**Kick-off: AC servo motor with timing pulley**

Builders of packaging machines need a servo motor for indexing belt drives. They buy online from an automation supplier, often one spare at a time by parcel. Plan for 20,000 a year.

**Performance**
- 0.85 kW: 5.39 N m continuous at 1500 rpm, 13.8 N m peak, 3000 rpm at most, in air up to 40 °C.
- It runs on the customers' amplifier: three phases up to 400 V, 3.5 A continuous, 8.5 A peak.
- Position to 20 bits a turn, sent serially.
- The shaft carries a steady belt pull of 490 N and a thrust of 98 N for 20,000 h. Quick reversals must not loosen the pulley.

**What it fits**
- Machine plate: 110 H7 bore and four M8 threads on a 145 mm circle. The seat is 130 mm square and 165 mm over its corners.
- Belt: T5 to ISO 17396, 32 mm wide, its middle 43.5 mm ahead of the plate. One turn moves it 105 mm.
- Existing cables: a four-pin MIL-DTL-5015 plug, insert 18-10, and a ten-pin CM10 push-lock plug.

**Room and mass**
- At most 155 mm behind the plate and 75 mm ahead of it.
- Only the connectors and their seats may stand beyond the 130 mm square, up to 125 mm from the axis with their transit covers on.
- At most 6.5 kg.

**Use and service**
- Dust and hose spray: IP67 with plugs on, except where the shaft comes out.
- It must work after a 0.6 m fall in its carton, with clean contacts.
- A service bench can take the position sensor off and refit it with its zero within half a degree.

We wind and machine motors. Our winding needles are 2 mm thick, and we have gear hobs but none for belt pulleys.

The designer's answer:

## What belt and amplifier ask

A travel of 105 mm means 21 teeth of 5 mm and a pitch radius of 105 / 2π = 16.7 mm. Rated torque pulls the belt with 5.39 / 0.0167 = 323 N, and peak torque with 826 N. The peak exceeds the steady 490 N; I return to it in the check.

The bearings' middles lie 8.5 and 85 mm behind the plate. At 490 N the front one carries 490 × 128.5 / 76.5 = 823 N and the rear one 333 N.

The amplifier allows 5.39 / 3.5 = 1.54 N m per ampere at rated load and 13.8 / 8.5 = 1.62 at the peak. The peak sets the winding.

## Choices that shape the motor

| Choice | Taken | Weighed | Why it loses |
|---|---|---|---|
| Winding | one coil on each of 12 teeth, 10 poles | overlapping coils | end turns taken at 25 mm instead of 11 add 28 mm: 165 mm, over the 155 |
| Core | one-piece sheets | 12 segments | the 0.5 mm air gap would depend on twelve joints |
| Housing | extruded frame between cast brackets | one cast pot | 2° of draft over 64.5 mm leaves 2.3 mm a side to bore away, which opens pores in a sealed wall |
| Position sensor | own bearings and a coupling | disc on the motor's shaft | at the 17 mm track a count is 0.1 µm, so each micron of sideways shift under belt load reads as 10 counts |
| Pulley | shrunk on | key | a 2.8 mm keyway leaves 2 mm under the grooves, and its play works loose in reversals |

## Torque from 39 mm of core

Each coil has 73 turns of 0.63 mm wire: 22.8 mm² of copper in a side of 47 mm², or 48 %. A 3 mm slot opening and a 3 mm lane between coils let the 2 mm needle through.

Magnets 4 mm thick reach a radius of 40 mm. A 0.2 mm band leaves 0.5 mm of air in the 81.4 mm bore. I estimate 1.72 N m per ampere warm. Less 0.35 N m for seals, bearings and iron, that gives 5.7 N m at 3.5 A and, with some saturation, 14.1 at 8.5 A. At 3000 rpm I expect 337 V.

Twelve teeth and ten poles cog every 6°, so the second magnet row is turned by 3°.

## Holding a steel core in hot aluminium

The frame is shrunk on by 0.09 mm. Aluminium outgrows steel by about 11.5 µm per metre and kelvin, so the grip ends after 0.09 / 116 / 11.5e-6 = 67 K, near 90 °C. At the least fit, 0.0175 mm, it ends near 33 °C. Epoxy in a shallow recess between two centring lands therefore carries the torque: 13.8 N m at 58 mm is 238 N on 10,200 mm², or 0.02 MPa.

## Shaft, bearings and pulley

The shaft end is 19 mm, which leaves 4.9 mm of steel under the pulley's grooves. At the 18.4 mm grinding relief, 490 N × 25.5 mm / 612 mm³ = 20 MPa.

A 6206 in front locates the shaft, and a 6204 behind floats on a wave spring of 80 N. A rearward thrust of 98 N would overcome that spring, so a plate clamps the front bearing's outer ring.

The pulley's bore is 0.014 to 0.04 mm under the shaft. At the least grip, pressure is about 43 MPa over 37 mm, which holds roughly 100 N m at a friction of 0.12. A module 1.5 gear hob cuts the grooves, and the teeth are topped to 32.6 mm. The drawn flanks need a 25° hob, not the common 20°; the works must say if it has one, or buy it.

## Twenty bits that survive service

A disc of 2048 lines, each divided by 512, gives 1,048,576 counts. Two preloaded 688 bearings carry it. An Oldham disc couples it through a narrow and a wide lug, so it fits one way only, and sprung fingers take up the play. A spigot centres the encoder and a dowel in a radial slot clocks it. Its two screws are separate from the cover's, so it stays put when the cover comes off.

## Sealing and cables

Four O-rings of 1.5 mm cord, squeezed to 1.15 mm, close the housing joints. Gaskets lie under both receptacles, and an FKM lip runs on the 28 mm shoulder. Soft caps cover the contacts in transit.

Three phase leads end in a keyed plug, which passes through a window into a header on the connection board. The earth lead goes to a bare, faced boss. Five thin leads loop behind the encoder's main board, long enough to lift the cover away.

## Pieces

At 20,000 a year, dies and moulds suit the repeated shapes.

| Piece | Material | Process and what it asks |
|---|---|---|
| Brackets, encoder base, cover | A380 | die casting: mostly 1° outside and 2° in cores, about 0.5 mm stock on turned faces; slides for the receptacle pockets |
| Frame | 6063-T6 | extrusion: one constant section, then bored and tapped |
| Stator and rotor sheets, 78 each | M400-50A | one progressive die; the rotor sheet comes out of the stator's bore |
| Slot liners, separators | PET | die-cut, folded hot |
| Bobbin halves | PPS-GF40 | moulded |
| Shaft, pulley | C45 | turned; journals and pulley bore ground |
| Balance ring | 11SMnPb30 | turned; drilled for balance |
| Bearing retainer | S355 | stamped |
| Pulley flange | DC01 | stamped and dished |
| Coupling disc | PPSU | moulded with its fingers |
| Coupling hub, encoder shaft | stainless 303 | turned |
| Emitter holder | PBT-GF30 | moulded |
| Boards | FR4 | etched |
| Nameplate, film | PET | die-cut |

Magnets, wire, bearings, seals, receptacles, connectors, code disc and screws are bought.

## Assembly and service

1. Insulate, wind and varnish the core, and shrink the frame over it.
2. Build the rotor and balance it. Press on the front bracket with its bearing, then fit the seal and the hot pulley.
3. Guide the rotor in and draw the front bracket home with four M6 bolts. Their heads lie sunk in notches behind the mounting face.
4. Fit the rear bracket, phase plug, earth terminal and power receptacle.
5. Drop the coupling disc and encoder on, plug in the harness and close the cover. Store the zero.

For service, four screws free the cover and two more the encoder. The M8 screws enter from behind, along channels in the frame's corners.

## Check against the brief

| Target | Verdict |
|---|---|
| 5.39 N m continuous, 40 °C | estimated 5.7 N m; torque and heating to be tested |
| 13.8 N m peak | estimated 14.1, a thin margin; to be tested, and the core lengthened if it falls short |
| 3000 rpm on 400 V | estimated 337 V; to be tested |
| 3.5 and 8.5 A | the basis of the torque estimates; to be tested |
| 20 bits, serial | met in resolution; accuracy to be tested |
| 490 N and 98 N | 490 N met: 20 MPa in the shaft, 60 with a notch factor of 3, against about 250 for C45 in fatigue, and 823 N on a front bearing rated 19.5 kN; of 98 N rearward the wave spring takes 80, and the front bearing's press fit and retainer the other 18, not yet shown at the fit's least 2 µm |
| 20,000 h | front bearing: (19.5 / 0.85 kN)³ million turns, over 100,000 h at 1500 rpm; grease and seal to be tested |
| Pulley tight in reversals | met: about 100 N m at the least fit against 13.8 at the peak; half of it lost to roughness would still do |
| Plate and plugs | met: 110 h7 pilot, four 9 mm holes on 145 mm, 130 mm square, 165 over the corners; receptacles 18-10 and ten-pin CM10 |
| T5 belt, 105 mm a turn | met in tooth count, width (40 mm for 32) and place (43.5 mm ahead); groove fit to be tested |
| 155 mm behind, 75 ahead | met: 137 and 65 |
| 130 mm square, 125 mm to the covers | met: 130 at the flange, 129.6 over the rear lugs, 110 to the cap; only the power connector and its pad stand out |
| 6.5 kg | met: 5.65 |
| IP67, carton fall | to be tested, hose jets separately; the carton isn't in the model yet. In a fall on its rear end, the front bearing's press fit must hold the rotor: its least grip is to be worked out before release, and the inner ring bonded to the shaft if it is short |
| Refit within 0.5° | met: 0.05 mm of play at the dowel and 0.04 at the spigot, 43.5 mm from the axis, make 0.12° |

Weak spots:
- **Belt pull at peak torque.** It is at least 826 N. The buyer must say whether 490 N is a hard limit; if it is, the amplifier must cap torque below 8.2 N m.
- **Winding heat.** 3.5 A in 0.31 mm² is 11 A/mm², and the PET insulation is good for about 130 °C, less than the wire. The rise from about 110 W of copper loss must be worked out first; above 130 °C, aramid must replace the PET. The heat run decides.
- **Pulley.** It can't be changed in the field. It has a flange on its outer end only, so the machine must guide the belt's other edge.
- **Coupling.** Wear of the PPSU fingers needs a life test.

design.py (build123d, millimetres) builds the pieces and their assembly, and ends with product, the parts list, where each made piece names the folder of its shop programs. Its other words: bodies: what moves as one, the first standing still; joins: how the copies of a body hold; joints: a tree, each at 0 in the pose drawn; flexible: thin and springy; cables: drawn only; order: each copy with the way it comes from, and how far; show: about six seconds of the product at work; stands: false if it is held, hung or bolted down; mounted: what a wall, door or bench holds; set: formed after fitting; in_place: wound, tied or threaded where it sits; carries: the load of its use; yearly: how many are made in a year; spec: the ratings, loads, sizes and flows of such a product; drives: what moves each axis; tools: tool points with their payload; tolerances: datums, sizes and fits that matter, by piece. Part 1 of 3:

FILE: design.py
"""AC servo motor, 130 frame: 0.85 kW, 5.39 N m, 1500 rpm, 400 V, with a 20-bit encoder and a timing pulley.

Each piece is built about the motor's axis as its z, with y toward the receptacles.
Stations (Z_...) are measured along the shaft from the mounting face, forward positive.
The rear bracket and the encoder's pieces are built with z pointing rearward from their joint faces.
"""
from functools import cache
from math import acos, atan2, cos, degrees, hypot, radians, sin, sqrt, tan

from build123d import *


# ---------------------------------------------------------------- housing
FLANGE, FLANGE_T, FLANGE_DIAGONAL = 130, 12, 165
FLANGE_CORNER_R = (FLANGE * sqrt(2) - FLANGE_DIAGONAL) / (2 * sqrt(2) - 2)
MOUNT_PCD, MOUNT_HOLE = 145, 9                      # for four M8 bolts
MOUNT_SEAT_D, MOUNT_SEAT_DEPTH = 16.5, 0.3          # spot faces for ISO 7089 washers
MOUNT_EDGE = 0.4                                    # chamfer on both mouths of each mounting hole
PILOT_D, PILOT_H, PILOT_RIM = 110, 6, 4             # 110 h7; the recess inside the rim
FRONT_L, FRAME_L, REAR_L, BASE_L, COVER_L = 18.5, 46, 36.5, 10, 26
Z_FRAME = -FRONT_L
Z_REAR = Z_FRAME - FRAME_L
Z_BASE = Z_REAR - REAR_L
Z_COVER = Z_BASE - BASE_L
STOCK, DRAFT, CORE_DRAFT = 0.5, 1, 2                # die castings: machining stock, outer and inner draft

BARREL_R, CHANNEL_R = 61.5, 64                      # the frame between its lugs, and in its corners
LUG_TOP, LUG_IN, LUG_OUT = 64.5, 25.5, 38
GROOVE_AT, GROOVE_W = (29.6, 34.7), 2.8
GROOVE_DEPTH, BOLT_GROOVE_DEPTH = 3, 1              # depths
BOLT_AT = (33, 58.5)                                # M6, in one lug of each side, from both ends
BOLT_D, BOLT_L, BOLT_HOLE = 6, 25, 6.6
WASHER_T = 0.8
NOTCH_W, NOTCH_DEPTH = 12.4, 8                      # sinks the front bolts; its floor is the die's parting
SPIGOT_L, SPIGOT_PLAY, SPIGOT_WALL = 2.8, 0.04, 2.2
CORD, GLAND_DEPTH, GLAND_W = 1.5, 1.15, 2           # O-rings and their recesses

COLLAR_L, REAR_LUG_L, REAR_BODY_L, REAR_WALL = 4, 10.5, 33, 3.5
REAR_BODY_R, FIN_TIP_R, FIN_PITCH, FIN_T = 60.8, 64.6, 6.1, 2.9
FIN_PLACES = range(-4, 7)                           # across each side, stopping short of the bolt
POWER_PAD, POWER_PAD_TOP = 34.5, 80.5
POWER_POCKET_D, POWER_FLOOR = 28, 59
WINDOW_W, WINDOW_L, WINDOW_R, WINDOW_AT = 21, 10, 2.5, 14.8   # way of the phase plug
EARTH_AT, EARTH_BOSS_D, EARTH_BOSS_H = 25, 8.4, 0.5   # seat of the M4 earth screw on the pocket's floor, faced and left bare
EARTH_TOP = POWER_FLOOR + EARTH_BOSS_H
POWER_FLARE, POWER_BLEND_R = 1.5, 6                 # from the pad's sides into the first fins

NECK_R, NECK_PILOT_D, NECK_PILOT_L = 42, 75, 2.5
EAR_TOP, EAR_IN, EAR_OUT = 44.5, 11, 28.5
COVER_SCREW_AT, COVER_SCREW_L, COVER_SCREW_HOLE = (25, 40), 20, 3.4
COVER_R, COVER_FLANGE_T, COVER_WALL, COVER_EDGE_R = 39.75, 5, 2.5, 1.5
COVER_WASHER_T, COVER_FLANGE_R, SIGNAL_BLEND_R = 0.45, 0.6, 2.5
# The encoder base's own fixing lies sunk in its ears, under the cover's flange: two M3 screws, and a dowel too thick for their holes
BASE_FIX_AT, BASE_FIX_SEAT, BASE_FIX_BORE, BASE_SCREW_L = (16.5, 40.3), 3, 6, 8
DOWEL_D, DOWEL_L, DOWEL_DEPTH, DOWEL_GRIP, DOWEL_PLAY = 4, 10, 4.5, 0.02, 0.05
DOWEL_FLOAT = 0.2                                   # each way in the base's radial slot: the spigot centres, the dowel only clocks
SIGNAL_PAD, SIGNAL_PAD_TOP, SIGNAL_OFFSET, SIGNAL_POCKET_D = 24, 43, 16.5, 17
SIGNAL_AT = 13.5

# ---------------------------------------------------------------- receptacles, caps, nameplate
GASKET_T, GASKET_GAP = 1, 0.85                      # free and squeezed
POWER_FLANGE, POWER_HOLES, POWER_FLANGE_T, POWER_BARREL_D, POWER_TOP = 34.9, 27, 3.2, 28.6, 104   # MIL-DTL-5015 shell 18, 1 1/8-18 UNEF
POWER_PINS, POWER_TAIL = 7.9, 10                    # insert 18-10
SIGNAL_HOLES, SIGNAL_FLANGE_T, SIGNAL_BARREL_D, SIGNAL_TOP = 18, 2, 15, 53    # CM10 push-lock
SIGNAL_TAIL = 6
SIGNAL_PINS = [(x * 2.6, (k - (n - 1) / 2) * 2.2) for x, n in ((-1, 3), (0, 4), (1, 3)) for k in range(n)]
POWER_NECK_D, POWER_NECK_L = 26.5, 4                # under the thread
CAP_WALL, CAP_STRETCH = 0.9, 0.025
PLATE_L, PLATE_W, PLATE_T = 35, 25, 0.2
FILM_BORDER, FILM_T = 2, 0.2

# ---------------------------------------------------------------- stator
TEETH, POLES = 12, 10
SHEET, SHEETS = 0.5, 78                             # each stack is gauged to length within one sheet
STACK = SHEET * SHEETS
Z_STACK = Z_FRAME - 3                               # front face of both cores; the stator ends 1.2 short of the rear spigot
# The frame is shrunk on over a coat of filled class F epoxy, which cures while the frame is hot. Two lands centre the core;
# the 10,000 mm2 of bond between them carry torque (0.02 MPa at the peak) and heat at every temperature.
STATOR_D, STATOR_BORE, SHRINK = 116, 81.4, 0.09
# The frame is drawn at its free size. The core opens both of its pilot bores, and the brackets' spigots are a transition fit in the opened bores
FRAME_GROWTH, FRAME_PLAY = 0.06, 0.01
BOND_D, BOND_LAND, BOND_RAMP = 116.2, 4.5, 1
CLOCK_NOTCH_R = 1.5                                 # the shrinking fixture's blade runs in it, and sets the phase header under the window
FRAME_SHOULDER_D = 115
TOOTH_W, SLOT_IN, SLOT_OUT, SLOT_OPENING = 10, 42, 51, 3
LANE = 3                                            # stays free between two coils, for the 2 mm winding needle
PAPER, FOLD_R, CUFF, WEDGE_LAP = 0.25, 0.3, 3, 3.5  # slot insulation: stands 3 beyond the core, and is lapped 3.5 at the slot's mouth
LINER_L = STACK + 2 * CUFF
BOBBIN_WALL, BOBBIN_CAP, BOBBIN_H, BOBBIN_DRAFT, SADDLE_R = 1.1, 4, 11, 0.5, 1
POST_AT, POST_W, RING_BOARD_LIFT = 52.6, 3.2, 13.5
PEG_AT, PEG_D, PEG_L, PEG_HOLE = 53, 1.9, 2, 2
PIN_D, PIN_L, PIN_DEPTH, PIN_SEAT_D = 1.2, 9, 3.6, 1.35
TURNS, WIRE_D = 73, 0.63                            # 22.8 mm2 of copper: 48 % of a coil side's 47 mm2, and 34 % of the slot
RING_BOARD_D, RING_BOARD_BORE, BOARD_T = 109, 62, 1.6
HEADER_SIZE, HEADER_MOUTH, HEADER_DEPTH, PHASE_PLUG_L = (19, 10, 6), 53.5, 7, 7
PHASE_PITCH, PHASE_PIN, LEAD_D = 6, 0.9, 1.7
PHASE_PADS = [(k * PHASE_PITCH, HEADER_MOUTH - HEADER_SIZE[1] + 1.5) for k in (0, -1, 1)]   # U, V, W
PIN_HOLE, PHASE_HOLE = 1.6, 1.5
TAPE_PAST = 3.5                                     # the tape round pins and board stands so far beyond the board
Z_RING_BOARD = Z_STACK - STACK - RING_BOARD_LIFT

# ---------------------------------------------------------------- rotor
SHAFT_END, SHAFT_D, SHOULDER_D, Z_SHOULDER = 58, 19, 28, 18   # 19 h6 x 40
FRONT_BEARING, REAR_BEARING, SMALL_BEARING = (30, 62, 16), (20, 47, 14), (8, 16, 5)
JOURNAL_GRIP, SEAT_PLAY = 0.011, 0.015              # the journals' upper limit (k5), and the seats' least play
SEAL = (SHOULDER_D, 40, 5)
Z_FRONT_BEARING = -0.5                              # its front face
Z_RETAINER = Z_FRONT_BEARING - FRONT_BEARING[2]
RETAINER_D, RETAINER_BORE, RETAINER_T, RETAINER_PCD = 80, 54, 2, 71
Z_HUB = Z_RETAINER + 0.15                           # the outer ring stands proud of its hub, so that the retainer clamps it
WAVE_GAP, WAVE_T = 2, 0.5                           # 80 N of preload
Z_REAR_BEARING = Z_REAR - (REAR_BODY_L - REAR_WALL - WAVE_GAP - REAR_BEARING[2])
REAR_HUB_R, REAR_HUB_L, REAR_SHAFT_HOLE = 27.5, 17, 30
COLLAR_D, CORE_SEAT_D, CORE_GRIP, NECK_D = 38, 32, 0.06, 26
RELIEF_W, RELIEF_DEPTH = 2, 0.3                     # grinding reliefs
ROTOR_FLAT, MAGNET_R, MAGNET_W, MAGNET_EDGE = 36, 40, 21, 1.6
SKEW, BAND_T = 3, 0.2                               # half a cogging period
BALANCE_D, BALANCE_L = 74, 7
PULLEY_TEETH, PULLEY_D, GROOVE_H, GROOVE_TOP_W, FLANK = 21, 32.6, 1.95, 3.32, 25   # for a T5 belt, ISO 17396
PULLEY_COLLAR_L, PULLEY_W, PULLEY_GRIP = 5.5, 40, 0.04   # the shrink fit at its tightest; the bore is ground to H6
GUIDE_D, GUIDE_BORE, GUIDE_T, GUIDE_FLAT_D, GUIDE_FLARE = 38.5, 25, 1, 33, 12
LIP_WALL, LIP_T = 1, 0.6                            # rolled over the pulley's flange

# ---------------------------------------------------------------- encoder's inside
# Oldham coupling. Each shaft ends in a narrow and a wide lug with one flank in line, so that it goes together one way only.
STUB_D, STUB_BORE, DOG_L, DOG_EDGE = 18.5, 13, 5, 0.6
DOG_FLANK, DOG_WIDTHS = 1.5, (2.5, 3.5)
COUPLING_D, COUPLING_L = 25, 4
COUPLING_PLAY = 1                                   # along the axis, at each lug's tip and each face of the disc
# A finger presses each lug against the rigid flank with 3 N: 45 N mm without backlash, against 13 at full acceleration
FINGER_T, FINGER_ROOT, FINGER_GAP, FINGER_SET, FINGER_SLIT = 1.1, 3.2, 0.2, 0.15, 1
COUPLING_CORES = [((5.9, -5.9), 5), ((-6.5, 6.5), 3.6), ((-7.6, -5), 3.6), ((5, 7.6), 3.6), ((0, 0), 3)]   # keep its walls even: place, diameter
PRELOAD_GAP, PRELOAD_T = 1, 0.15                    # between the two bearings; the wave washer there gives 7 N
HUB_T, HUB_NOSE_D, HUB_GRIP = 2, 10.4, 0.025        # the press fit at its tightest
DECK = BASE_L + NECK_PILOT_L                        # the base's rear face, from its front joint face
DECK_T, BASE_HUB_R, BASE_LIP_D = 3.5, 11.5, 14
Z_DECK = Z_BASE - DECK
DISC_D, DISC_T, DISC_AT, DISC_SEAT_D, TRACK_R = 40, 1, 2.6, 16, 17
DISC_BORE, DISC_SHIFT = 8, 0.2                      # room to set the disc's track true on the running shaft
HOLDER_R, HOLDER_WALL, HOLDER_H, HOLDER_PCD, HOLDER_BOSS_D = 31, 1.5, 10.5, 54, 6
HOLDER_ANGLES = (90, 210, 330)
DETECTOR_W, DETECTOR_IN, DETECTOR_R, DETECTOR_T = 30, 12, 28.5, 1
DETECTOR_SCREWS = [(-12, -21), (12, -21)]
LINK_AT, LINK_PITCH, LINK_HOLE = (0, -24.5), 1.27, 0.7
LINK_PINS = [(LINK_AT[0] + (k - 2) * LINK_PITCH, LINK_AT[1] + side * LINK_PITCH / 2) for k in range(5) for side in (-1, 1)]
LED_PITCH, LED_HOLE = 2.54, 0.9
SOCKET_AT, SOCKET_SIZE, SOCKET_PITCH, PLUG_L = (9, 16), (9.5, 4, 4.2), 1.25, 3

HALF_SLOT = radians(180 / TEETH)
BOTTOM = (Align.CENTER, Align.CENTER, Align.MIN)
TOP = (Align.CENTER, Align.CENTER, Align.MAX)


# ================================================================ sketches
def turn(point, angle):
    """A point (with its corner radius, if it has one) turned about the origin."""
    a = radians(angle)
    return (point[0] * cos(a) - point[1] * sin(a), point[0] * sin(a) + point[1] * cos(a), *point[2:])


def around(points, count):
    """The points repeated at even angles about the origin."""
    return [turn(p, k * 360 / count) for k in range(count) for p in points]


def lean(length, angle):
    return length * tan(radians(angle))


def round_corners(sketch, corners):
    """The sketch's face with a fillet at each corner given as (x, y, radius)."""
    face = sketch.face()
    for radius in {c[2] for c in corners if len(c) > 2}:
        spots = [c for c in corners if c[2:] == (radius,)]
        face = face.fillet_2d(radius, [v for v in face.vertices() if any(hypot(v.X - c[0], v.Y - c[1]) < 1e-4 for c in spots)])
    return face if face.normal_at().Z > 0 else -face


def outline(corners, plane=Plane.XY):
    """A polygon; a corner is (x, y) or (x, y, radius)."""
    with BuildSketch() as sketch:
        Polygon(*[c[:2] for c in corners], align=None)
    return plane * round_corners(sketch.sketch, corners)


def section(corners):
    """Half a section through the axis; a corner is (r, z) or (r, z, radius)."""
    return outline(corners, Plane.XZ)


def level(z, way=1):
    """A plane square to the axis that looks along +z or -z."""
    return Plane((0, 0, z), x_dir=(1, 0, 0), z_dir=(0, 0, way))


def radial(x, y, z):
    """A plane that looks outward along y, as the receptacles' pads do."""
    return Plane((x, y, z), x_dir=(0, 0, 1), z_dir=(0, 1, 0))


def barrel_outline(grow=0, top=LUG_TOP):
    """The frame's outline: a barrel with two lugs to a side and a bolt channel in each corner."""
    barrel, channel, inner, outer = BARREL_R + grow, CHANNEL_R + grow, LUG_IN - grow, LUG_OUT + grow
    foot, root = sqrt(barrel ** 2 - inner ** 2), sqrt(channel ** 2 - outer ** 2)
    side = [(outer, root, 1), (outer, top, 0.8), (inner, top, 0.8), (inner, foot, 3),
            (-inner, foot, 3), (-inner, top, 0.8), (-outer, top, 0.8), (-outer, root, 1)]
    corners = around(side, 4)
    with BuildSketch() as sketch:
        with BuildLine():
            for k, (a, b) in enumerate(zip(corners, corners[1:] + corners[:1])):
                if k % 4 == 3:
                    RadiusArc(a[:2], b[:2], -hypot(*a[:2]))
                else:
                    Line(a[:2], b[:2])
        make_face()
    return round_corners(sketch.sketch, corners)


def frame_outline():
    """The extrusion's outside: the barrel outline with two grooves in each lug."""
    with BuildSketch() as sketch:
        add(barrel_outline())
        for side, depth in ((1, BOLT_GROOVE_DEPTH), (-1, GROOVE_DEPTH)):
            with PolarLocations(0, 4):
                with Locations(*[(side * x, LUG_TOP) for x in GROOVE_AT]):
                    RectangleRounded(GROOVE_W, 2 * depth, 0.8, mode=Mode.SUBTRACT)
    return sketch.sketch.face()


def neck_outline():
    """The outline that rear bracket, encoder base and cover share: a circle with four screw ears."""
    ear = [(EAR_OUT, sqrt(NECK_R ** 2 - EAR_OUT ** 2), 1), (EAR_OUT, EAR_TOP, 2.5),
           (EAR_IN + 2, EAR_TOP, 2), (EAR_IN, sqrt(NECK_R ** 2 - EAR_IN ** 2), 1)]
    corners = around(ear, 4)
    with BuildSketch() as sketch:
        with BuildLine():
            for k, (a, b) in enumerate(zip(corners, corners[1:] + corners[:1])):
                if k % 4 == 3:
                    RadiusArc(a[:2], b[:2], -NECK_R)
                else:
                    Line(a[:2], b[:2])
        make_face()
    return round_corners(sketch.sketch, corners)


def disc(diameter, plane=Plane.XY):
    with BuildSketch() as sketch:
        Circle(diameter / 2)
    return plane * sketch.sketch.face()


def pad(width, height, radius, plane=Plane.XY):
    with BuildSketch() as sketch:
        RectangleRounded(width, height, radius)
    return plane * sketch.sketch.face()


def drafted(face, height, angle):
    """The face drawn up along its normal, with its sides leaning in by the angle."""
    with BuildPart() as prism:
        extrude(face, height)
        draft([f for f in prism.faces() if abs(f.normal_at().dot(face.normal_at())) < 0.5], Plane(face), angle)
    return prism.part


def tapped_hole(d, pitch, thread, drilled, plane):
    """A blind tapped hole that enters against the plane's normal: thread, tap drill and drill point."""
    core = (d - pitch) / 2
    with BuildPart() as hole:
        revolve(section([(0, 1), (d / 2, 1), (d / 2, -thread), (core, -thread), (core, -drilled),
                         (0, -drilled - lean(core, 20))]), Axis.Z)
    return plane.location * hole.part


def dowel_hole():
    """The dowel's blind hole, which enters along -z: lead-in, reamed seat, drill and drill point."""
    seat, core = (DOWEL_D - DOWEL_GRIP) / 2, DOWEL_DRILL / 2
    with BuildPart() as hole:
        revolve(section([(0, 0), (seat + 0.3, 0), (seat, -0.3), (seat, -DOWEL_REAMED), (core, -DOWEL_REAMED), (core, -DOWEL_DRILLED),
                         (0, -DOWEL_DRILLED - lean(core, 20))]), Axis.Z)
    return hole.part


def cored_hole(drill, start, end):
    """The room of a die's tapered pin from z = start to end, for a hole that is drilled later."""
    return drafted(disc(drill - 0.7, level(start, 1 if end > start else -1)), abs(end - start), CORE_DRAFT)


def square(pitch):
    return around([(pitch / 2, pitch / 2)], 4)


FRONT_BOLTS = around([BOLT_AT], 4)
REAR_BOLTS = [(-x, y) for x, y in FRONT_BOLTS]
MOUNT_HOLES = around([turn((MOUNT_PCD / 2, 0), 45)], 4)
RETAINER_SCREWS = around([(0, RETAINER_PCD / 2)], 3)
COVER_SCREWS = around([COVER_SCREW_AT], 4)
HOLDER_SCREWS = [turn((HOLDER_PCD / 2, 0), a) for a in HOLDER_ANGLES]
BASE_FIXINGS = around([BASE_FIX_AT], 4)[:3]
BASE_SCREWS, DOWEL_AT = BASE_FIXINGS[::2], BASE_FIXINGS[1]
DOWEL_ANGLE = degrees(atan2(*DOWEL_AT[::-1]))
SLOT_ANGLES = [k * 360 / TEETH for k in range(TEETH)]           # a slot lies under the power receptacle
TOOTH_ANGLES = [a + 180 / TEETH for a in SLOT_ANGLES]
PIN_PLACES = [turn((0, POST_AT), a) for a in TOOTH_ANGLES]
PEG_PLACES = [turn((0, PEG_AT), a) for a in TOOTH_ANGLES]
# Tapped holes: diameter, pitch, depth of thread, depth of tap drill
BOLT_TAP, RETAINER_TAP, COVER_TAP = (BOLT_D, 1, 16, 19), (3, 0.5, 8, 10), (3, 0.5, 6.5, 8)
POWER_TAP, SIGNAL_TAP, HOLDER_TAP, DETECTOR_TAP = (3, 0.5, 7.5, 9), (2.5, 0.45, 4, 4.9), (2.5, 0.45, 5.5, 7), (2, 0.4, 5.5, 7)
EARTH_TAP = (4, 0.7, 7.5, 9.5)
DOWEL_DRILL, DOWEL_REAMED, DOWEL_DRILLED = 3.8, DOWEL_DEPTH + 1, DOWEL_DEPTH + 2


# ================================================================ housing
FRONT_SPIGOT_R = (FRAME_SHOULDER_D + FRAME_GROWTH - FRAME_PLAY) / 2
REAR_SPIGOT_R = (STATOR_D + FRAME_GROWTH - FRAME_PLAY) / 2
NECK_SPIGOT_R = (NECK_PILOT_D - SPIGOT_PLAY) / 2
FRONT_SEAT_R, REAR_SEAT_R = (FRONT_BEARING[1] + SEAT_PLAY) / 2, (REAR_BEARING[1] + SEAT_PLAY) / 2
Z_SEAL = PILOT_H - SEAL[2]
FRONT_SHAFT_HOLE, BEARING_RELIEF_D, FRONT_WEB, FRONT_HUB_R, RIB_T = 34, 52, 4, 35, 3.5
FRONT_RIB_H = 3.5                                   # ends 3 short of the coils
# Coring of the castings' thick places
FLANGE_RIM, MOUNT_BOSS_D, POCKET_R = 3.2, 18, PILOT_D / 2 + 2.5
CORNER_CORE_AT, LUG_CORE_AT = (45.6, 59.2), (-31.7, 56.5)
EAR_CORE, EAR_CORE_R = [(16, 39.6), (24.3, 35), (24.3, 39.8)], 2
LUG_CORE_D, LUG_CORE_L = 8.4, 7
BOLT_CORE_W, FRONT_BOLT_CORE, REAR_BOLT_CORE = 4.4, (28.8, 55.2), (-30.8, 54.5)


def flange_pockets():
    """Four pockets in the mounting face, between pilot, rim, bolt notches and bosses."""
    with BuildSketch() as sketch:
        RectangleRounded(FLANGE - 2 * FLANGE_RIM, FLANGE - 2 * FLANGE_RIM, FLANGE_CORNER_R - FLANGE_RIM)
        Circle(POCKET_R, mode=Mode.SUBTRACT)
        with Locations(*MOUNT_HOLES):
            Circle(MOUNT_BOSS_D / 2, mode=Mode.SUBTRACT)
        with PolarLocations(0, 4):
            with Locations((BOLT_AT[0] - NOTCH_W / 2 - FLANGE_RIM, 0)):
                Rectangle(NOTCH_W + 2 * FLANGE_RIM, FLANGE, align=(Align.MIN, Align.MIN), mode=Mode.SUBTRACT)
    return [face.fillet_2d(1.5, face.vertices()) for face in sketch.faces() if face.area > 100]


def bolt_notch():
    """A slot from the flange's edge in to the pilot."""
    with BuildSketch() as sketch:
        with Locations((BOLT_AT[0], 0)):
            Rectangle(NOTCH_W + 0.4, FLANGE, align=(Align.CENTER, Align.MIN))
        Circle(POCKET_R, mode=Mode.SUBTRACT)
        fillet(sketch.vertices(), 2.5)
    return sketch.sketch.face()


def channel_core():
    """A curved slot in the wall of a corner's channel."""
    with BuildSketch() as sketch:
        with BuildLine():
            arc = CenterArc((0, 0), POCKET_R + 1.8, 37, 16)
        SlotArc(arc, 4.6)
    return sketch.sketch.face()


def bolt_core(bolt, end):
    """A narrow slot from a bolt's hole into the root of its lug; the bolt's head bears on solid metal beside it."""
    with BuildSketch() as sketch:
        SlotCenterPoint(((bolt[0] + end[0]) / 2, (bolt[1] + end[1]) / 2), end, BOLT_CORE_W)
    return sketch.sketch.face()


def ear_core():
    with BuildSketch() as sketch:
        Polygon(*EAR_CORE, align=None)
        offset(amount=EAR_CORE_R)
    return sketch.sketch.face()


def upward(face, z, way):
    """The face at the height z, looking along way."""
    return Pos(0, 0, z) * (face if face.normal_at().Z * way > 0 else -face)


@cache
def front_casting():
    """The front bracket as it leaves the die."""
    parting, lip = -NOTCH_DEPTH, Z_FRAME - SPIGOT_L - STOCK
    room = FRONT_SPIGOT_R - SPIGOT_WALL
    with BuildPart() as collar:
        # the frame's outline, blended into the back of the flange
        add(drafted(level(-FLANGE_T, -1) * barrel_outline(0.4, FLANGE), FRONT_L - FLANGE_T + STOCK, DRAFT))
        extrude(disc(3 * FLANGE, level(parting, -1)), FLANGE_T - NOTCH_DEPTH)
        root = collar.edges().filter_by_position(Axis.Z, -FLANGE_T - 0.01, -FLANGE_T + 0.01)
        fillet([e for e in root if e.position_at(0).length < 1.3 * FLANGE], 1.5)
    with BuildPart() as casting:
        add(drafted(pad(FLANGE, FLANGE, FLANGE_CORNER_R, level(parting, -1)), FRONT_L - NOTCH_DEPTH + STOCK, DRAFT))
        add(collar.part, mode=Mode.INTERSECT)
        add(drafted(pad(FLANGE, FLANGE, FLANGE_CORNER_R, level(parting)), NOTCH_DEPTH + STOCK, DRAFT))
        # pilot and spigot
        revolve(section([(0, lip), (FRONT_SPIGOT_R + STOCK, lip), (FRONT_SPIGOT_R + STOCK + 0.2, Z_FRAME),
                         (PILOT_D / 2 + STOCK + 0.2, 0), (PILOT_D / 2 + STOCK, PILOT_H + STOCK), (0, PILOT_H + STOCK)]), Axis.Z)
        # recess in the pilot, round the seal's boss
        rim = PILOT_D / 2 - PILOT_RIM
        revolve(section([(SEAL[1] / 2 + 3.5, PILOT_H + 1), (SEAL[1] / 2 + 4, 3, 1), (FRONT_HUB_R - 2, 3, 2), (FRONT_HUB_R + 1, 0, 2),
                         (rim - 0.5, 0, 1.5), (rim, PILOT_H + 1)]), Axis.Z, mode=Mode.SUBTRACT)
        # room for the coil ends, round the bearing's hub
        hub_end = Z_HUB - STOCK
        revolve(section([(0, lip - 1), (room, lip - 1), (room - lean(-FRONT_WEB - lip, CORE_DRAFT), -FRONT_WEB, 2),
                         (FRONT_HUB_R + 0.5, -FRONT_WEB, 2), (FRONT_HUB_R, hub_end), (FRONT_BEARING[1] / 2 - 0.3, hub_end),
                         (FRONT_BEARING[1] / 2 - 0.8, Z_FRONT_BEARING - STOCK), (0, Z_FRONT_BEARING - STOCK)]), Axis.Z, mode=Mode.SUBTRACT)
        revolve(section([(0, -2), (FRONT_SHAFT_HOLE / 2 - 0.8, -2), (FRONT_SHAFT_HOLE / 2 - 0.5, Z_SEAL + STOCK), (SEAL[1] / 2 - 0.7, Z_SEAL + STOCK),
                         (SEAL[1] / 2 - 0.4, PILOT_H + 1), (0, PILOT_H + 1)]), Axis.Z, mode=Mode.SUBTRACT)
        # six ribs, and three bosses for the retainer
        rib = [(FRONT_HUB_R - 1, -RIB_T / 2), (room + 1, -RIB_T / 2), (room + 1, RIB_T / 2), (FRONT_HUB_R - 1, RIB_T / 2)]
        with PolarLocations(0, 6, 30):
            add(drafted(outline(rib, level(1 - FRONT_WEB, -1)), 1 + FRONT_RIB_H, CORE_DRAFT))
        with Locations(*RETAINER_SCREWS):
            add(drafted(disc(8, level(1 - FRONT_WEB, -1)), 1 - FRONT_WEB - hub_end, CORE_DRAFT))
        # notches for the bolts' heads
        with PolarLocations(0, 4):
            add(drafted(upward(bolt_notch(), 1, -1), NOTCH_DEPTH + 1, 1.5), mode=Mode.SUBTRACT)
        # pockets in flange, channels and lugs
        add([drafted(upward(face, 1, -1), NOTCH_DEPTH + 0.5, CORE_DRAFT) for face in flange_pockets()], mode=Mode.SUBTRACT)
        with PolarLocations(0, 4):
            add([drafted(upward(channel_core(), 1, -1), FLANGE_T + 3, CORE_DRAFT),
                 drafted(Pos(*CORNER_CORE_AT) * disc(5.5, level(1, -1)), NOTCH_DEPTH + 0.5, CORE_DRAFT),
                 *(drafted(upward(face, Z_FRAME - 1, 1), LUG_CORE_L + 1, CORE_DRAFT)
                   for face in (Pos(*LUG_CORE_AT) * disc(LUG_CORE_D), bolt_core(FRONT_BOLTS[0], FRONT_BOLT_CORE)))], mode=Mode.SUBTRACT)
        # cored holes, drilled later
        with Locations(*MOUNT_HOLES):
            add([cored_hole(MOUNT_HOLE, 1, parting), cored_hole(MOUNT_HOLE, -FLANGE_T - 2, parting)], mode=Mode.SUBTRACT)
        with Locations(*FRONT_BOLTS):
            add(cored_hole(BOLT_HOLE, Z_FRAME - 1, parting), mode=Mode.SUBTRACT)
    return casting.part


# Turned faces, each from the outside of the piece inward: (r, z)
FRONT_FACE = [(FLANGE_DIAGONAL / 2 + 1, 0), (PILOT_D / 2, 0), (PILOT_D / 2, PILOT_H - 0.5), (PILOT_D / 2 - 0.5, PILOT_H)]
FRONT_SEAL_BORE = [(SEAL[1] / 2 + 0.5, PILOT_H), (SEAL[1] / 2, PILOT_H - 0.8), (SEAL[1] / 2, Z_SEAL), (FRONT_SHAFT_HOLE / 2, Z_SEAL)]
FRONT_JOINT = [(FLANGE_DIAGONAL / 2 - 4, Z_FRAME), (FRONT_SPIGOT_R, Z_FRAME), (FRONT_SPIGOT_R, Z_FRAME - SPIGOT_L + 0.4), (FRONT_SPIGOT_R - 0.4, Z_FRAME - SPIGOT_L)]
FRONT_BEARING_BORE = [(FRONT_BEARING[1] / 2 + 0.5, Z_HUB), (FRONT_SEAT_R, Z_HUB + 0.5), (FRONT_SEAT_R, Z_FRONT_BEARING),
                      (BEARING_RELIEF_D / 2, Z_FRONT_BEARING), (BEARING_RELIEF_D / 2 - 0.5, 0), (FRONT_SHAFT_HOLE / 2, 0)]
FRONT_HUB_FACE_R = RETAINER_D / 2 + 1


def make_front_bracket():
    with BuildPart() as bracket:
        add(front_casting())
        revolve(section([*FRONT_FACE, *FRONT_SEAL_BORE, *FRONT_BEARING_BORE[::-1], (FRONT_HUB_FACE_R, Z_HUB),
                         (FRONT_HUB_FACE_R, Z_FRAME - SPIGOT_L), *FRONT_JOINT[::-1], (FRONT_JOINT[0][0], -30), (0, -30),
                         (0, 10), (FRONT_FACE[0][0], 10)]), Axis.Z, mode=Mode.SUBTRACT)
        with Locations(*MOUNT_HOLES):
            CounterSinkHole(MOUNT_HOLE / 2, MOUNT_HOLE / 2 + MOUNT_EDGE, counter_sink_angle=90)
            with Locations((0, 0, MOUNT_SEAT_DEPTH - FLANGE_T)):
                Cylinder(MOUNT_SEAT_D / 2, FRONT_L, align=TOP, mode=Mode.SUBTRACT)
                Cone(MOUNT_HOLE / 2 + MOUNT_EDGE, MOUNT_HOLE / 2, MOUNT_EDGE, align=BOTTOM, mode=Mode.SUBTRACT)
        with Locations(*FRONT_BOLTS):
            Hole(BOLT_HOLE / 2)
        with Locations(*RETAINER_SCREWS):
            add(tapped_hole(*RETAINER_TAP, level(Z_HUB, -1)), mode=Mode.SUBTRACT)
    return bracket.part


def gland(r, z, way):
    """An O-ring's recess in the mouth of a bore of radius r at z; the bore runs on along way."""
    return [(r + GLAND_W, z), (r + GLAND_W, z + way * GLAND_DEPTH), (r + 0.3, z + way * GLAND_DEPTH), (r, z + way * (GLAND_DEPTH + 0.3))]


FRAME_SHOULDER = Z_STACK - Z_REAR
FRAME_BORE = [*gland(STATOR_D / 2, 0, 1), (STATOR_D / 2, FRAME_SHOULDER), (FRAME_SHOULDER_D / 2, FRAME_SHOULDER),
              *gland(FRAME_SHOULDER_D / 2, FRAME_L, -1)[::-1]]
BOND_FROM, BOND_TO = FRAME_SHOULDER - STACK + BOND_LAND, FRAME_SHOULDER - BOND_LAND
BOND_RECESS = [(STATOR_D / 2, BOND_FROM), (BOND_D / 2, BOND_FROM + BOND_RAMP), (BOND_D / 2, BOND_TO - BOND_RAMP), (STATOR_D / 2, BOND_TO)]


def make_frame():
    """z runs forward from the rear joint face."""
    with BuildPart() as frame:
        extrude(frame_outline(), FRAME_L)
        revolve(section([(0, 0), *FRAME_BORE[:4], *BOND_RECESS, *FRAME_BORE[4:], (0, FRAME_L)]), Axis.Z, mode=Mode.SUBTRACT)
        with Locations(*FRONT_BOLTS):
            add([tapped_hole(*BOLT_TAP, end) for end in (level(0, -1), level(FRAME_L))], mode=Mode.SUBTRACT)
    return frame.part


REAR_FLOOR = REAR_BODY_L - REAR_WALL
POWER_AT = POWER_PAD / 2
POWER_SCREWS = [(x, POWER_AT + z) for x, z in square(POWER_HOLES)]


def power_mouth(plane):
    return pad(POWER_POCKET_D, POWER_POCKET_D, 9, plane)


@cache
def power_pocket():
    """What the die's slide takes out of the power receptacle's pad: the pocket, less the earth screw's boss, and the plug's window."""
    with BuildPart() as pocket:
        top = POWER_PAD_TOP + 2
        add(drafted(power_mouth(radial(0, top, POWER_AT).reverse()), top - POWER_FLOOR, 1.5))
        fillet(pocket.edges().group_by(Axis.Y)[0], 1)
        add(drafted(disc(EARTH_BOSS_D, radial(0, POWER_FLOOR, EARTH_AT)), EARTH_BOSS_H + STOCK, 5), mode=Mode.SUBTRACT)
        add(drafted(pad(WINDOW_L, WINDOW_W, WINDOW_R, radial(0, POWER_FLOOR + 1, WINDOW_AT).reverse()), 11, CORE_DRAFT))
    return pocket.part


@cache
def rear_casting():
    """The rear bracket as it leaves the die, before the slide's pocket."""
    parting, lip = -STOCK, -SPIGOT_L - STOCK
    room = REAR_SPIGOT_R - SPIGOT_WALL + 0.4
    with BuildSketch() as finned:
        Circle(REAR_BODY_R)
        with PolarLocations(0, 4):
            with Locations(*[(k * FIN_PITCH, sqrt((FIN_TIP_R - FIN_T / 2) ** 2 - (k * FIN_PITCH) ** 2) - 6) for k in FIN_PLACES]):
                SlotCenterToCenter(12, FIN_T, rotation=90)
        with Locations((0, REAR_BODY_R - 5)):
            Rectangle(6 * FIN_PITCH, 2 * (sqrt((FIN_TIP_R - FIN_T / 2) ** 2 - (3 * FIN_PITCH) ** 2) + FIN_T / 2 - REAR_BODY_R + 5))   # the pad's foot
        fillet([v for v in finned.vertices() if abs(hypot(v.X, v.Y) - REAR_BODY_R) < 1e-4], 0.6)
    with BuildPart() as casting:
        # finned barrel; the fins' ends are rounded off
        add(drafted(level(parting) * finned.sketch.face(), REAR_BODY_L - parting, DRAFT))
        revolve(section([(FIN_TIP_R + 0.6, REAR_BODY_L - 5), (FIN_TIP_R + 2, REAR_BODY_L + 1), (FIN_TIP_R - 4.8, REAR_BODY_L + 1),
                         (FIN_TIP_R - 1, REAR_BODY_L - 0.8, 2.5)]), Axis.Z, mode=Mode.SUBTRACT)
        # collar in the frame's outline, and the four bolt lugs
        add(drafted(level(parting) * barrel_outline(0.3, LUG_TOP + 0.3), COLLAR_L - parting, DRAFT))
        lug = [(-LUG_OUT - 0.3, 40), (-LUG_IN + 0.3, 40), (-LUG_IN + 0.3, LUG_TOP + 0.3, 0.8), (-LUG_OUT - 0.3, LUG_TOP + 0.3, 0.8)]
        with PolarLocations(0, 4):
            add(drafted(outline(lug, level(parting)), REAR_LUG_L - parting, DRAFT))
        # pad of the power receptacle, whose sides sweep out into the fins
        half, top = POWER_PAD / 2 + 0.6, POWER_PAD_TOP + STOCK + 0.5
        side = [(half + POWER_FLARE, 50), (half + POWER_FLARE, REAR_BODY_R + 0.4), (half, FIN_TIP_R, POWER_BLEND_R), (half, top, 1)]
        add(drafted(outline([*side, *[(-p[0], *p[1:]) for p in side[::-1]]], level(parting)), POWER_PAD - parting, DRAFT))
        # boss for the encoder, and the spigot
        add(drafted(level(REAR_BODY_L) * neck_outline(), REAR_L - REAR_BODY_L + STOCK, DRAFT))
        add(drafted(disc(2 * (REAR_SPIGOT_R + STOCK + 0.1), level(parting, -1)), parting - lip, CORE_DRAFT))
        add(drafted(disc(NECK_PILOT_D - 2 * STOCK, level(REAR_L + 1, -1)), REAR_L + 1 - REAR_BODY_L, CORE_DRAFT), mode=Mode.SUBTRACT)
        # room for coil ends and board, round the bearing's hub
        hub_end, seat = REAR_FLOOR - REAR_HUB_L - STOCK, REAR_BEARING[1] / 2
        revolve(section([(0, lip - 1), (room, lip - 1), (room - lean(REAR_FLOOR - lip, 1.5), REAR_FLOOR, 2), (REAR_HUB_R + 0.6, REAR_FLOOR, 2),
                         (REAR_HUB_R, hub_end), (seat - 0.3, hub_end), (seat - 0.8, REAR_FLOOR - STOCK), (REAR_SHAFT_HOLE / 2 - 0.5, REAR_FLOOR - STOCK),
                         (REAR_SHAFT_HOLE / 2 - 0.8, REAR_BODY_L + 1), (0, REAR_BODY_L + 1)]), Axis.Z, mode=Mode.SUBTRACT)
        # a rib and a boss behind each cover screw, bosses behind the base's screws and dowel, and a pad behind the earth screw
        rib = [(REAR_HUB_R - 1, -RIB_T / 2), (room + 1, -RIB_T / 2), (room + 1, RIB_T / 2), (REAR_HUB_R - 1, RIB_T / 2)]
        inside = level(REAR_FLOOR + 1, -1)
        with PolarLocations(0, 4, degrees(atan2(*COVER_SCREW_AT[::-1]))):
            add([drafted(outline(rib, inside), 4, CORE_DRAFT), drafted(Pos(hypot(*COVER_SCREW_AT), 0) * disc(7, inside), 4.5, CORE_DRAFT)])
        with Locations(*BASE_FIXINGS):
            add(drafted(disc(6.5, inside), 3.5, CORE_DRAFT))
        add(drafted(Pos(0, 52) * pad(8, 9, 2, inside), REAR_FLOOR + 1 - EARTH_AT + 4, CORE_DRAFT))
        # cored bolt holes and lugs
        with Locations(*REAR_BOLTS):
            add(cored_hole(BOLT_HOLE, parting - 0.5, REAR_LUG_L - 1.5), mode=Mode.SUBTRACT)
        with PolarLocations(0, 4):
            add(drafted(upward(bolt_core(REAR_BOLTS[0], REAR_BOLT_CORE), -1, 1), LUG_CORE_L + 1, CORE_DRAFT), mode=Mode.SUBTRACT)
    return casting.part


REAR_JOINT = [(POWER_PAD_TOP + 5, 0), (REAR_SPIGOT_R, 0), (REAR_SPIGOT_R, 0.4 - SPIGOT_L), (REAR_SPIGOT_R - 0.4, -SPIGOT_L)]
REAR_BEARING_BORE = [(REAR_BEARING[1] / 2 + 0.5, REAR_FLOOR - REAR_HUB_L), (REAR_SEAT_R, REAR_FLOOR - REAR_HUB_L + 0.5),
                     (REAR_SEAT_R, REAR_FLOOR), (REAR_SHAFT_HOLE / 2, REAR_FLOOR), (REAR_SHAFT_HOLE / 2, REAR_BODY_L + 1)]
REAR_PILOT_BORE = [*gland(NECK_PILOT_D / 2, REAR_L, -1), (NECK_PILOT_D / 2, REAR_L - NECK_PILOT_L - 0.4), (NECK_PILOT_D / 2 - 1, REAR_L - NECK_PILOT_L - 0.4)]
REAR_HUB_FACE_R, NECK_FACE_R = REAR_HUB_R + 1.5, 54


def make_rear_bracket():
    with BuildPart() as bracket:
        add(rear_casting())
        add(power_pocket(), mode=Mode.SUBTRACT)
        revolve(section([*REAR_JOINT, (REAR_HUB_FACE_R, -SPIGOT_L), (REAR_HUB_FACE_R, REAR_BEARING_BORE[0][1]), *REAR_BEARING_BORE,
                         *REAR_PILOT_BORE[::-1], (NECK_FACE_R, REAR_L), (NECK_FACE_R, 40), (0, 40), (0, -10), (REAR_JOINT[0][0], -10)]),
                Axis.Z, mode=Mode.SUBTRACT)
        extrude(pad(50, 50, 1, radial(0, POWER_PAD_TOP, POWER_AT)), 5, mode=Mode.SUBTRACT)
        extrude(disc(EARTH_BOSS_D + 1, radial(0, EARTH_TOP, EARTH_AT)), 5, mode=Mode.SUBTRACT)
        with Locations(*REAR_BOLTS):
            Hole(BOLT_HOLE / 2)
        add([*(Pos(x, y) * tapped_hole(*COVER_TAP, level(REAR_L)) for x, y in COVER_SCREWS + BASE_SCREWS),
             *(tapped_hole(*POWER_TAP, radial(x, POWER_PAD_TOP, z)) for x, z in POWER_SCREWS),
             tapped_hole(*EARTH_TAP, radial(0, EARTH_TOP, EARTH_AT))], mode=Mode.SUBTRACT)
        with Locations((*DOWEL_AT, REAR_L)):
            add(dowel_hole(), mode=Mode.SUBTRACT)
    return bracket.part


BASE_SEAT = DECK - 2 * SMALL_BEARING[2] - PRELOAD_GAP   # floor of the bearings' bore


@cache
def base_casting():
    """The encoder base as it leaves the die."""
    parting, lip, web = -STOCK, -NECK_PILOT_L - STOCK, DECK - DECK_T
    room = NECK_SPIGOT_R - 1.5
    with BuildPart() as casting:
        add(drafted(level(parting) * neck_outline(), BASE_L + 2 * STOCK, DRAFT))
        add(drafted(disc(2 * (NECK_SPIGOT_R + STOCK + 0.1), level(parting, -1)), NECK_PILOT_L, CORE_DRAFT))
        add(drafted(disc(2 * (NECK_SPIGOT_R + STOCK + 0.1), level(BASE_L + STOCK)), NECK_PILOT_L, CORE_DRAFT))
        # room round the bearings' hub, and the cored bore
        revolve(section([(0, lip - 1), (room, lip - 1), (room - 0.5, web, 1.5), (BASE_HUB_R + 0.4, web, 1.5), (BASE_HUB_R, BASE_SEAT - 1.2, 0.5),
                         (0, BASE_SEAT - 1.2)]), Axis.Z, mode=Mode.SUBTRACT)
        revolve(section([(0, -1), (BASE_LIP_D / 2 - 0.7, -1), (BASE_LIP_D / 2 - 0.5, BASE_SEAT + STOCK), (SMALL_BEARING[1] / 2 - 0.8, BASE_SEAT + STOCK),
                         (SMALL_BEARING[1] / 2 - 0.3, DECK + 1), (0, DECK + 1)]), Axis.Z, mode=Mode.SUBTRACT)
        # bosses under the tapped holes, and a pocket for the link's tails
        with Locations(*HOLDER_SCREWS, *DETECTOR_SCREWS):
            add(drafted(disc(7, level(web + 1, -1)), 6.5, CORE_DRAFT))
        add(drafted(Pos(0, -20.5) * pad(16, 14, 2, level(DECK + 1, -1)), 2.5, 5), mode=Mode.SUBTRACT)
        # cored ears
        with PolarLocations(0, 4):
            add(drafted(upward(ear_core(), BASE_L + 1, -1), BASE_L + 1 - BASE_FIX_SEAT - STOCK, CORE_DRAFT), mode=Mode.SUBTRACT)
    return casting.part


BASE_FRONT = [(NECK_FACE_R, 0), (NECK_SPIGOT_R, 0), (NECK_SPIGOT_R, 0.3 - NECK_PILOT_L), (NECK_SPIGOT_R - 0.3, -NECK_PILOT_L)]
BASE_REAR = [(NECK_FACE_R, BASE_L), (NECK_SPIGOT_R, BASE_L), (NECK_SPIGOT_R, DECK - 0.3), (NECK_SPIGOT_R - 0.3, DECK)]
BASE_BORE_R = (SMALL_BEARING[1] + 0.02) / 2         # with play for the adhesive
BASE_BORE = [(BASE_BORE_R + 0.3, DECK), (BASE_BORE_R, DECK - 0.3), (BASE_BORE_R, BASE_SEAT),
             (BASE_LIP_D / 2, BASE_SEAT), (BASE_LIP_D / 2, -NECK_PILOT_L)]


def make_encoder_base():
    with BuildPart() as base:
        add(base_casting())
        revolve(section([*BASE_REAR, *BASE_BORE, *BASE_FRONT[::-1], (NECK_FACE_R, -5), (0, -5), (0, 15), (NECK_FACE_R, 15)]), Axis.Z, mode=Mode.SUBTRACT)
        with Locations(*COVER_SCREWS):
            Hole(COVER_SCREW_HOLE / 2)
        with Locations(*[(x, y, BASE_L) for x, y in BASE_FIXINGS]):
            CounterBoreHole(COVER_SCREW_HOLE / 2, BASE_FIX_BORE / 2, BASE_L - BASE_FIX_SEAT)
        with BuildSketch():
            with Locations(DOWEL_AT):
                SlotCenterToCenter(2 * DOWEL_FLOAT, DOWEL_D + DOWEL_PLAY, rotation=DOWEL_ANGLE)
        extrude(amount=BASE_FIX_SEAT, mode=Mode.SUBTRACT)
        for places, tap in ((HOLDER_SCREWS, HOLDER_TAP), (DETECTOR_SCREWS, DETECTOR_TAP)):
            with Locations(*places):
                add(tapped_hole(*tap, level(DECK)), mode=Mode.SUBTRACT)
    return base.part


SIGNAL_SCREWS = [(x - SIGNAL_OFFSET, SIGNAL_AT + z) for x, z in square(SIGNAL_HOLES)]


@cache
def signal_pocket():
    """What the die's slide takes out of the encoder receptacle's pad."""
    with BuildPart() as pocket:
        add(drafted(disc(SIGNAL_POCKET_D, radial(-SIGNAL_OFFSET, SIGNAL_PAD_TOP + 2, SIGNAL_AT).reverse()), 23, CORE_DRAFT))
    return pocket.part


def pad_blend(x, way, barrel_r, z):
    """The section at z of the blend between the barrel and a side of the pad, which stands at x and looks along way."""
    r, sunk = SIGNAL_BLEND_R, 0.05
    centre = Vector(x + way * (r - sunk), sqrt((barrel_r + r - sunk) ** 2 - (x + way * (r - sunk)) ** 2))
    on_pad, on_barrel = Vector(-way * r, 0), -r * centre.normalized()
    arc = [centre + v + Vector(0, 0, z) for v in (on_pad, r * (on_pad + on_barrel).normalized(), on_barrel)]
    root = centre + (on_pad + on_barrel) * 1.3 + Vector(0, 0, z)
    return Wire([Edge.make_three_point_arc(*arc), Edge.make_line(arc[2], root), Edge.make_line(root, arc[0])])

@cache
def cover_casting():
    """The encoder cover as it leaves the die, before the slide's pocket."""
    parting, room = -STOCK, NECK_PILOT_D / 2 - 0.3
    with BuildPart() as casting:
        revolve(section([(0, parting), (COVER_R + 0.15, parting), (COVER_R + 0.15 - lean(COVER_L, 1.5), COVER_L, COVER_EDGE_R), (0, COVER_L)]), Axis.Z)
        flange = drafted(level(parting) * neck_outline(), COVER_FLANGE_T - parting, DRAFT)
        add(flange.fillet(COVER_FLANGE_R, flange.edges().group_by(Axis.Z)[-1]))
        left, right, top = -SIGNAL_OFFSET - SIGNAL_PAD / 2 - 0.4, -SIGNAL_OFFSET + SIGNAL_PAD / 2 + 0.4, SIGNAL_PAD_TOP + STOCK + 0.4
        add(drafted(outline([(left, 20), (right, 20), (right, top, 1), (left, top, 1)], level(parting)), COVER_L - parting, DRAFT))
        # the pad blends into the barrel on both sides
        for x, way in ((left, -1), (right, 1)):
            add(Solid.make_loft([pad_blend(x - way * lean(z - parting, DRAFT), way, COVER_R + 0.15 - lean(z - parting, 1.5), z)
                                 for z in (parting, COVER_L - COVER_EDGE_R)], ruled=True))
        revolve(section([(0, parting), (room, parting), (room - lean(COVER_L - COVER_WALL, 1.5), COVER_L - COVER_WALL, 1.5), (0, COVER_L - COVER_WALL)]),
                Axis.Z, mode=Mode.SUBTRACT)
    return casting.part


COVER_BORE = [*gland(NECK_PILOT_D / 2, 0, 1), (NECK_PILOT_D / 2, NECK_PILOT_L + 0.4), (NECK_PILOT_D / 2 - 1, NECK_PILOT_L + 0.4)]


def make_encoder_cover():
    with BuildPart() as cover:
        add(cover_casting())
        add(signal_pocket(), mode=Mode.SUBTRACT)
        revolve(section([(NECK_FACE_R + 2, 0), *COVER_BORE, (0, COVER_BORE[-1][1]), (0, -5), (NECK_FACE_R + 2, -5)]), Axis.Z, mode=Mode.SUBTRACT)
        extrude(pad(40, SIGNAL_PAD + 4, 1, radial(-SIGNAL_OFFSET, SIGNAL_PAD_TOP, SIGNAL_AT)), 5, mode=Mode.SUBTRACT)
        with Locations(*COVER_SCREWS):
            Hole(COVER_SCREW_HOLE / 2)
        add([tapped_hole(*SIGNAL_TAP, radial(x, SIGNAL_PAD_TOP, z)) for x, z in SIGNAL_SCREWS], mode=Mode.SUBTRACT)
    return cover.part


def make_bearing_retainer():
    with BuildPart() as retainer:
        with BuildSketch():
            Circle(RETAINER_D / 2)
            Circle(RETAINER_BORE / 2, mode=Mode.SUBTRACT)
            with Locations(*RETAINER_SCREWS):
                Circle(COVER_SCREW_HOLE / 2, mode=Mode.SUBTRACT)
        extrude(amount=RETAINER_T)
    return retainer.part


def label(length, width, radius, thickness):
    """A film with round corners that lies on the barrel at that radius."""
    with BuildPart() as film:
        Cylinder(radius + thickness, length + 2)
        Cylinder(radius, length + 2, mode=Mode.SUBTRACT)
        extrude(pad(length, width, 1.5, radial(0, 0, 0)), FLANGE, mode=Mode.INTERSECT)
    return film.part


def make_nameplate():
    return label(PLATE_L, PLATE_W, BARREL_R, PLATE_T)


def make_nameplate_film():
    with BuildPart() as film:
        add(label(PLATE_L + 2 * FILM_BORDER, PLATE_W + 2 * FILM_BORDER, BARREL_R + PLATE_T, FILM_T))
    return film.part


# ================================================================ stator
def beside_slot(y, gap):
    """How far from a tooth's centre line a point at y lies, if it keeps that gap from the slot's middle."""
    return y * tan(HALF_SLOT) - gap / cos(HALF_SLOT)


def slot_corners():
    """One slot, centred on +y; its opening runs on into the bore."""
    half = [(TOOTH_W / 2, SLOT_OUT, 0.4), (TOOTH_W / 2, SLOT_IN, 0.4), (beside_slot(SLOT_IN, SLOT_OPENING / 2), SLOT_IN, 0.3),
            (beside_slot(SLOT_IN - 4, SLOT_OPENING / 2), SLOT_IN - 4)]
    left = [turn(p, 180 / TEETH) for p in half]
    return [(0, SLOT_OUT / cos(HALF_SLOT), 2), *left, *[(-p[0], *p[1:]) for p in left[::-1]]]


CLOCK_NOTCH_AT = turn((0, STATOR_D / 2), TOOTH_ANGLES[0])


def make_stator_lamination():
    with BuildPart() as lamination:
        with BuildSketch():
            Circle((STATOR_D + SHRINK) / 2)
            Circle(STATOR_BORE / 2, mode=Mode.SUBTRACT)
            with Locations(*[Rot(0, 0, angle) for angle in SLOT_ANGLES]):
                add(outline(slot_corners()), mode=Mode.SUBTRACT)
            with Locations(*PEG_PLACES):
                Circle(PEG_HOLE / 2, mode=Mode.SUBTRACT)
            with Locations(CLOCK_NOTCH_AT):
                Circle(CLOCK_NOTCH_R, mode=Mode.SUBTRACT)
        extrude(amount=SHEET)
    return lamination.part


def across_slot(half):
    """A run of corners beside one tooth, in that tooth's own axes, and its mirror image beside the next; the slot lies on +y."""
    left = [turn(p, 180 / TEETH) for p in half]
    return left, [(-p[0], *p[1:]) for p in left[::-1]]


def liner_face(depth):
    """The liner's face at that depth from the iron, from one edge of the slot's mouth round to the other."""
    x, r = TOOTH_W / 2 + depth, FOLD_R + PAPER - depth
    left, right = across_slot([(beside_slot(SLOT_IN, SLOT_OPENING / 2), SLOT_IN + depth), (x, SLOT_IN + depth, r), (x, SLOT_OUT - depth, r)])
    return [*left, (0, (SLOT_OUT - depth) / cos(HALF_SLOT), 2 - depth), *right]


def make_slot_liner():
    """One unbroken sheet over yoke, flanks and tooth tips; z = 0 is the middle of the stack."""
    with BuildPart() as liner:
        extrude(outline([*liner_face(0), *liner_face(PAPER)[::-1]]), LINER_L / 2, both=True)
    return liner.part


COIL_IN, COIL_OUT, COIL_HALF = SLOT_IN + 2 * PAPER, SLOT_OUT - PAPER, TOOTH_W / 2 + PAPER
SEPARATOR_TOP = (SLOT_OUT - PAPER) / cos(HALF_SLOT) - 0.5


def separator_face(depth):
    """The separator's face at that depth from the coils, from one foot's edge over its back to the other's."""
    y, gap = COIL_IN - depth, LANE / 2 - depth
    left, right = across_slot([(beside_slot(SLOT_IN, SLOT_OPENING / 2) - WEDGE_LAP - FOLD_R, y), (beside_slot(y, gap), y, FOLD_R + depth)])
    return [*left, *[(side * gap, SEPARATOR_TOP - depth, FOLD_R + PAPER - depth) for side in (-1, 1)], *right]


def make_phase_separator():
    """Folded wedge: its legs part the two coils, and its feet lie on the liner behind the tooth tips and shut the slot."""
    with BuildPart() as separator:
        extrude(outline([*separator_face(0), *separator_face(PAPER)[::-1]]), LINER_L / 2, both=True)
    return separator.part


def make_bobbin_half():
    """Sits on the end of a tooth at z = 0, between the cuffs of two liners, which it backs; y is the radius."""
    with BuildPart() as bobbin:
        # cheeks, and the hollow saddle between them
        for y0 in (SLOT_IN - BOBBIN_WALL, SLOT_OUT):
            half = beside_slot(y0, LANE / 2)
            add(drafted(outline([(-half, y0), (half, y0), (half, y0 + BOBBIN_WALL), (-half, y0 + BOBBIN_WALL)]), BOBBIN_H, BOBBIN_DRAFT))
        half, top = TOOTH_W / 2, TOOTH_W / 2 - lean(BOBBIN_CAP, BOBBIN_DRAFT)
        saddle = [(-half, 0), (half, 0), (top, BOBBIN_CAP, SADDLE_R), (-top, BOBBIN_CAP, SADDLE_R)]
        extrude(outline(saddle, Plane.XZ.offset(-SLOT_OUT - 0.3)), SLOT_OUT - SLOT_IN + 0.6)
        add(drafted(Pos(0, (SLOT_IN + SLOT_OUT) / 2) * pad(TOOTH_W - 3, SLOT_OUT - SLOT_IN - 1, 1), BOBBIN_CAP - 1.5, CORE_DRAFT), mode=Mode.SUBTRACT)
        # post for the terminal pin, and the peg that locates the bobbin in the yoke
        add(drafted(Pos(0, POST_AT + 0.1) * pad(POST_W + 0.6, POST_W - 0.2, 0.6), BOBBIN_H, BOBBIN_DRAFT))
        with Locations((0, POST_AT, BOBBIN_H)):
            Hole(PIN_SEAT_D / 2, PIN_DEPTH)
        with Locations((0, PEG_AT)):
            Cylinder(PEG_D / 2, PEG_L, align=TOP)
        chamfer(bobbin.edges().group_by(Axis.Z)[0], 0.3)
    return bobbin.part


def make_coil():
    """The winding of one tooth; z = 0 is the middle of the stack."""
    # the turns are drawn as their envelope
    side = [(COIL_HALF, COIL_IN, FOLD_R), (beside_slot(COIL_IN, LANE / 2), COIL_IN, FOLD_R),
            (beside_slot(COIL_OUT, LANE / 2), COIL_OUT, FOLD_R), (COIL_HALF, COIL_OUT, FOLD_R)]
    path = pad(STACK + 2 * BOBBIN_CAP, 2 * COIL_HALF, SADDLE_R, radial(0, SLOT_IN, 0)).outer_wire()
    with BuildPart() as coil:
        sweep(outline(side), path)
    return coil.part


def make_end_tape():
    """Wound round the rear bobbins and the board's rim, with a gap for the phase plug; z = 0 is the board's rear face."""
    length = RING_BOARD_LIFT + BOARD_T + TAPE_PAST - 0.5
    with BuildPart() as tape:
        with Locations((0, 0, TAPE_PAST - length)):
            add(ring(RING_BOARD_D, RING_BOARD_D + 2 * PAPER, length))
        with Locations((0, RING_BOARD_D / 2)):
            Box(WINDOW_W, 10, TAPE_PAST, align=BOTTOM, mode=Mode.SUBTRACT)
    return tape.part


def make_terminal_pin():
    with BuildPart() as pin:
        Cylinder(PIN_D / 2, PIN_L, align=BOTTOM)
        chamfer(pin.edges().filter_by(GeomType.CIRCLE), 0.2)
    return pin.part


def make_connection_board():
    with BuildPart() as board:
        with BuildSketch():
            Circle(RING_BOARD_D / 2)
            Circle(RING_BOARD_BORE / 2, mode=Mode.SUBTRACT)
            for places, d in ((PIN_PLACES, PIN_HOLE), (PHASE_PADS, PHASE_HOLE)):
                with Locations(*places):
                    Circle(d / 2, mode=Mode.SUBTRACT)
        extrude(amount=BOARD_T)
    return board.part


# ================================================================ rotor
Z_BALANCE = Z_STACK - STACK
Z_SEAT_END = Z_BALANCE - BALANCE_L
Z_JOURNAL_END = Z_REAR_BEARING - REAR_BEARING[2] - 0.5
Z_TAIL = Z_JOURNAL_END - DOG_L
Z_COUPLING = Z_JOURNAL_END - COUPLING_PLAY          # its front face
# Steps of the shaft from its collar outward: diameter, station of the outer end, chamfer there
SHAFT_FRONT = [(COLLAR_D, Z_RETAINER, 0.3), (FRONT_BEARING[0] + JOURNAL_GRIP, Z_FRONT_BEARING + 0.5, 0.3), (SHOULDER_D, Z_SHOULDER, 0.5), (SHAFT_D, SHAFT_END, 1)]
SHAFT_REAR = [(COLLAR_D, Z_STACK, 0.3), (CORE_SEAT_D + CORE_GRIP, Z_SEAT_END - 0.5, 0.5), (NECK_D, Z_REAR_BEARING, 0.3),
              (REAR_BEARING[0] + JOURNAL_GRIP, Z_JOURNAL_END, 0.3), (STUB_D, Z_TAIL, 0.3)]
# Reliefs: diameter beside them, station of the shoulder, way that they run from it
RELIEFS = [(FRONT_BEARING[0], Z_RETAINER, 1), (SHAFT_D, Z_SHOULDER, 1), (REAR_BEARING[0], Z_REAR_BEARING, -1)]
CENTRE_D = 5                                        # centre hole in the shaft's end


def steps(rows, way):
    """The outline (r, z) of a stepped shaft, from its largest step outward."""
    points = []
    for (d, z, edge), before in zip(rows, [None, *rows]):
        if before:
            points.append((d / 2, before[1]))
        points += [(d / 2, z - way * edge), (d / 2 - edge, z)]
    return points


DOG_BACKS = [DOG_FLANK - width for width in DOG_WIDTHS]      # the flanks that the fingers press: at +y, at -y
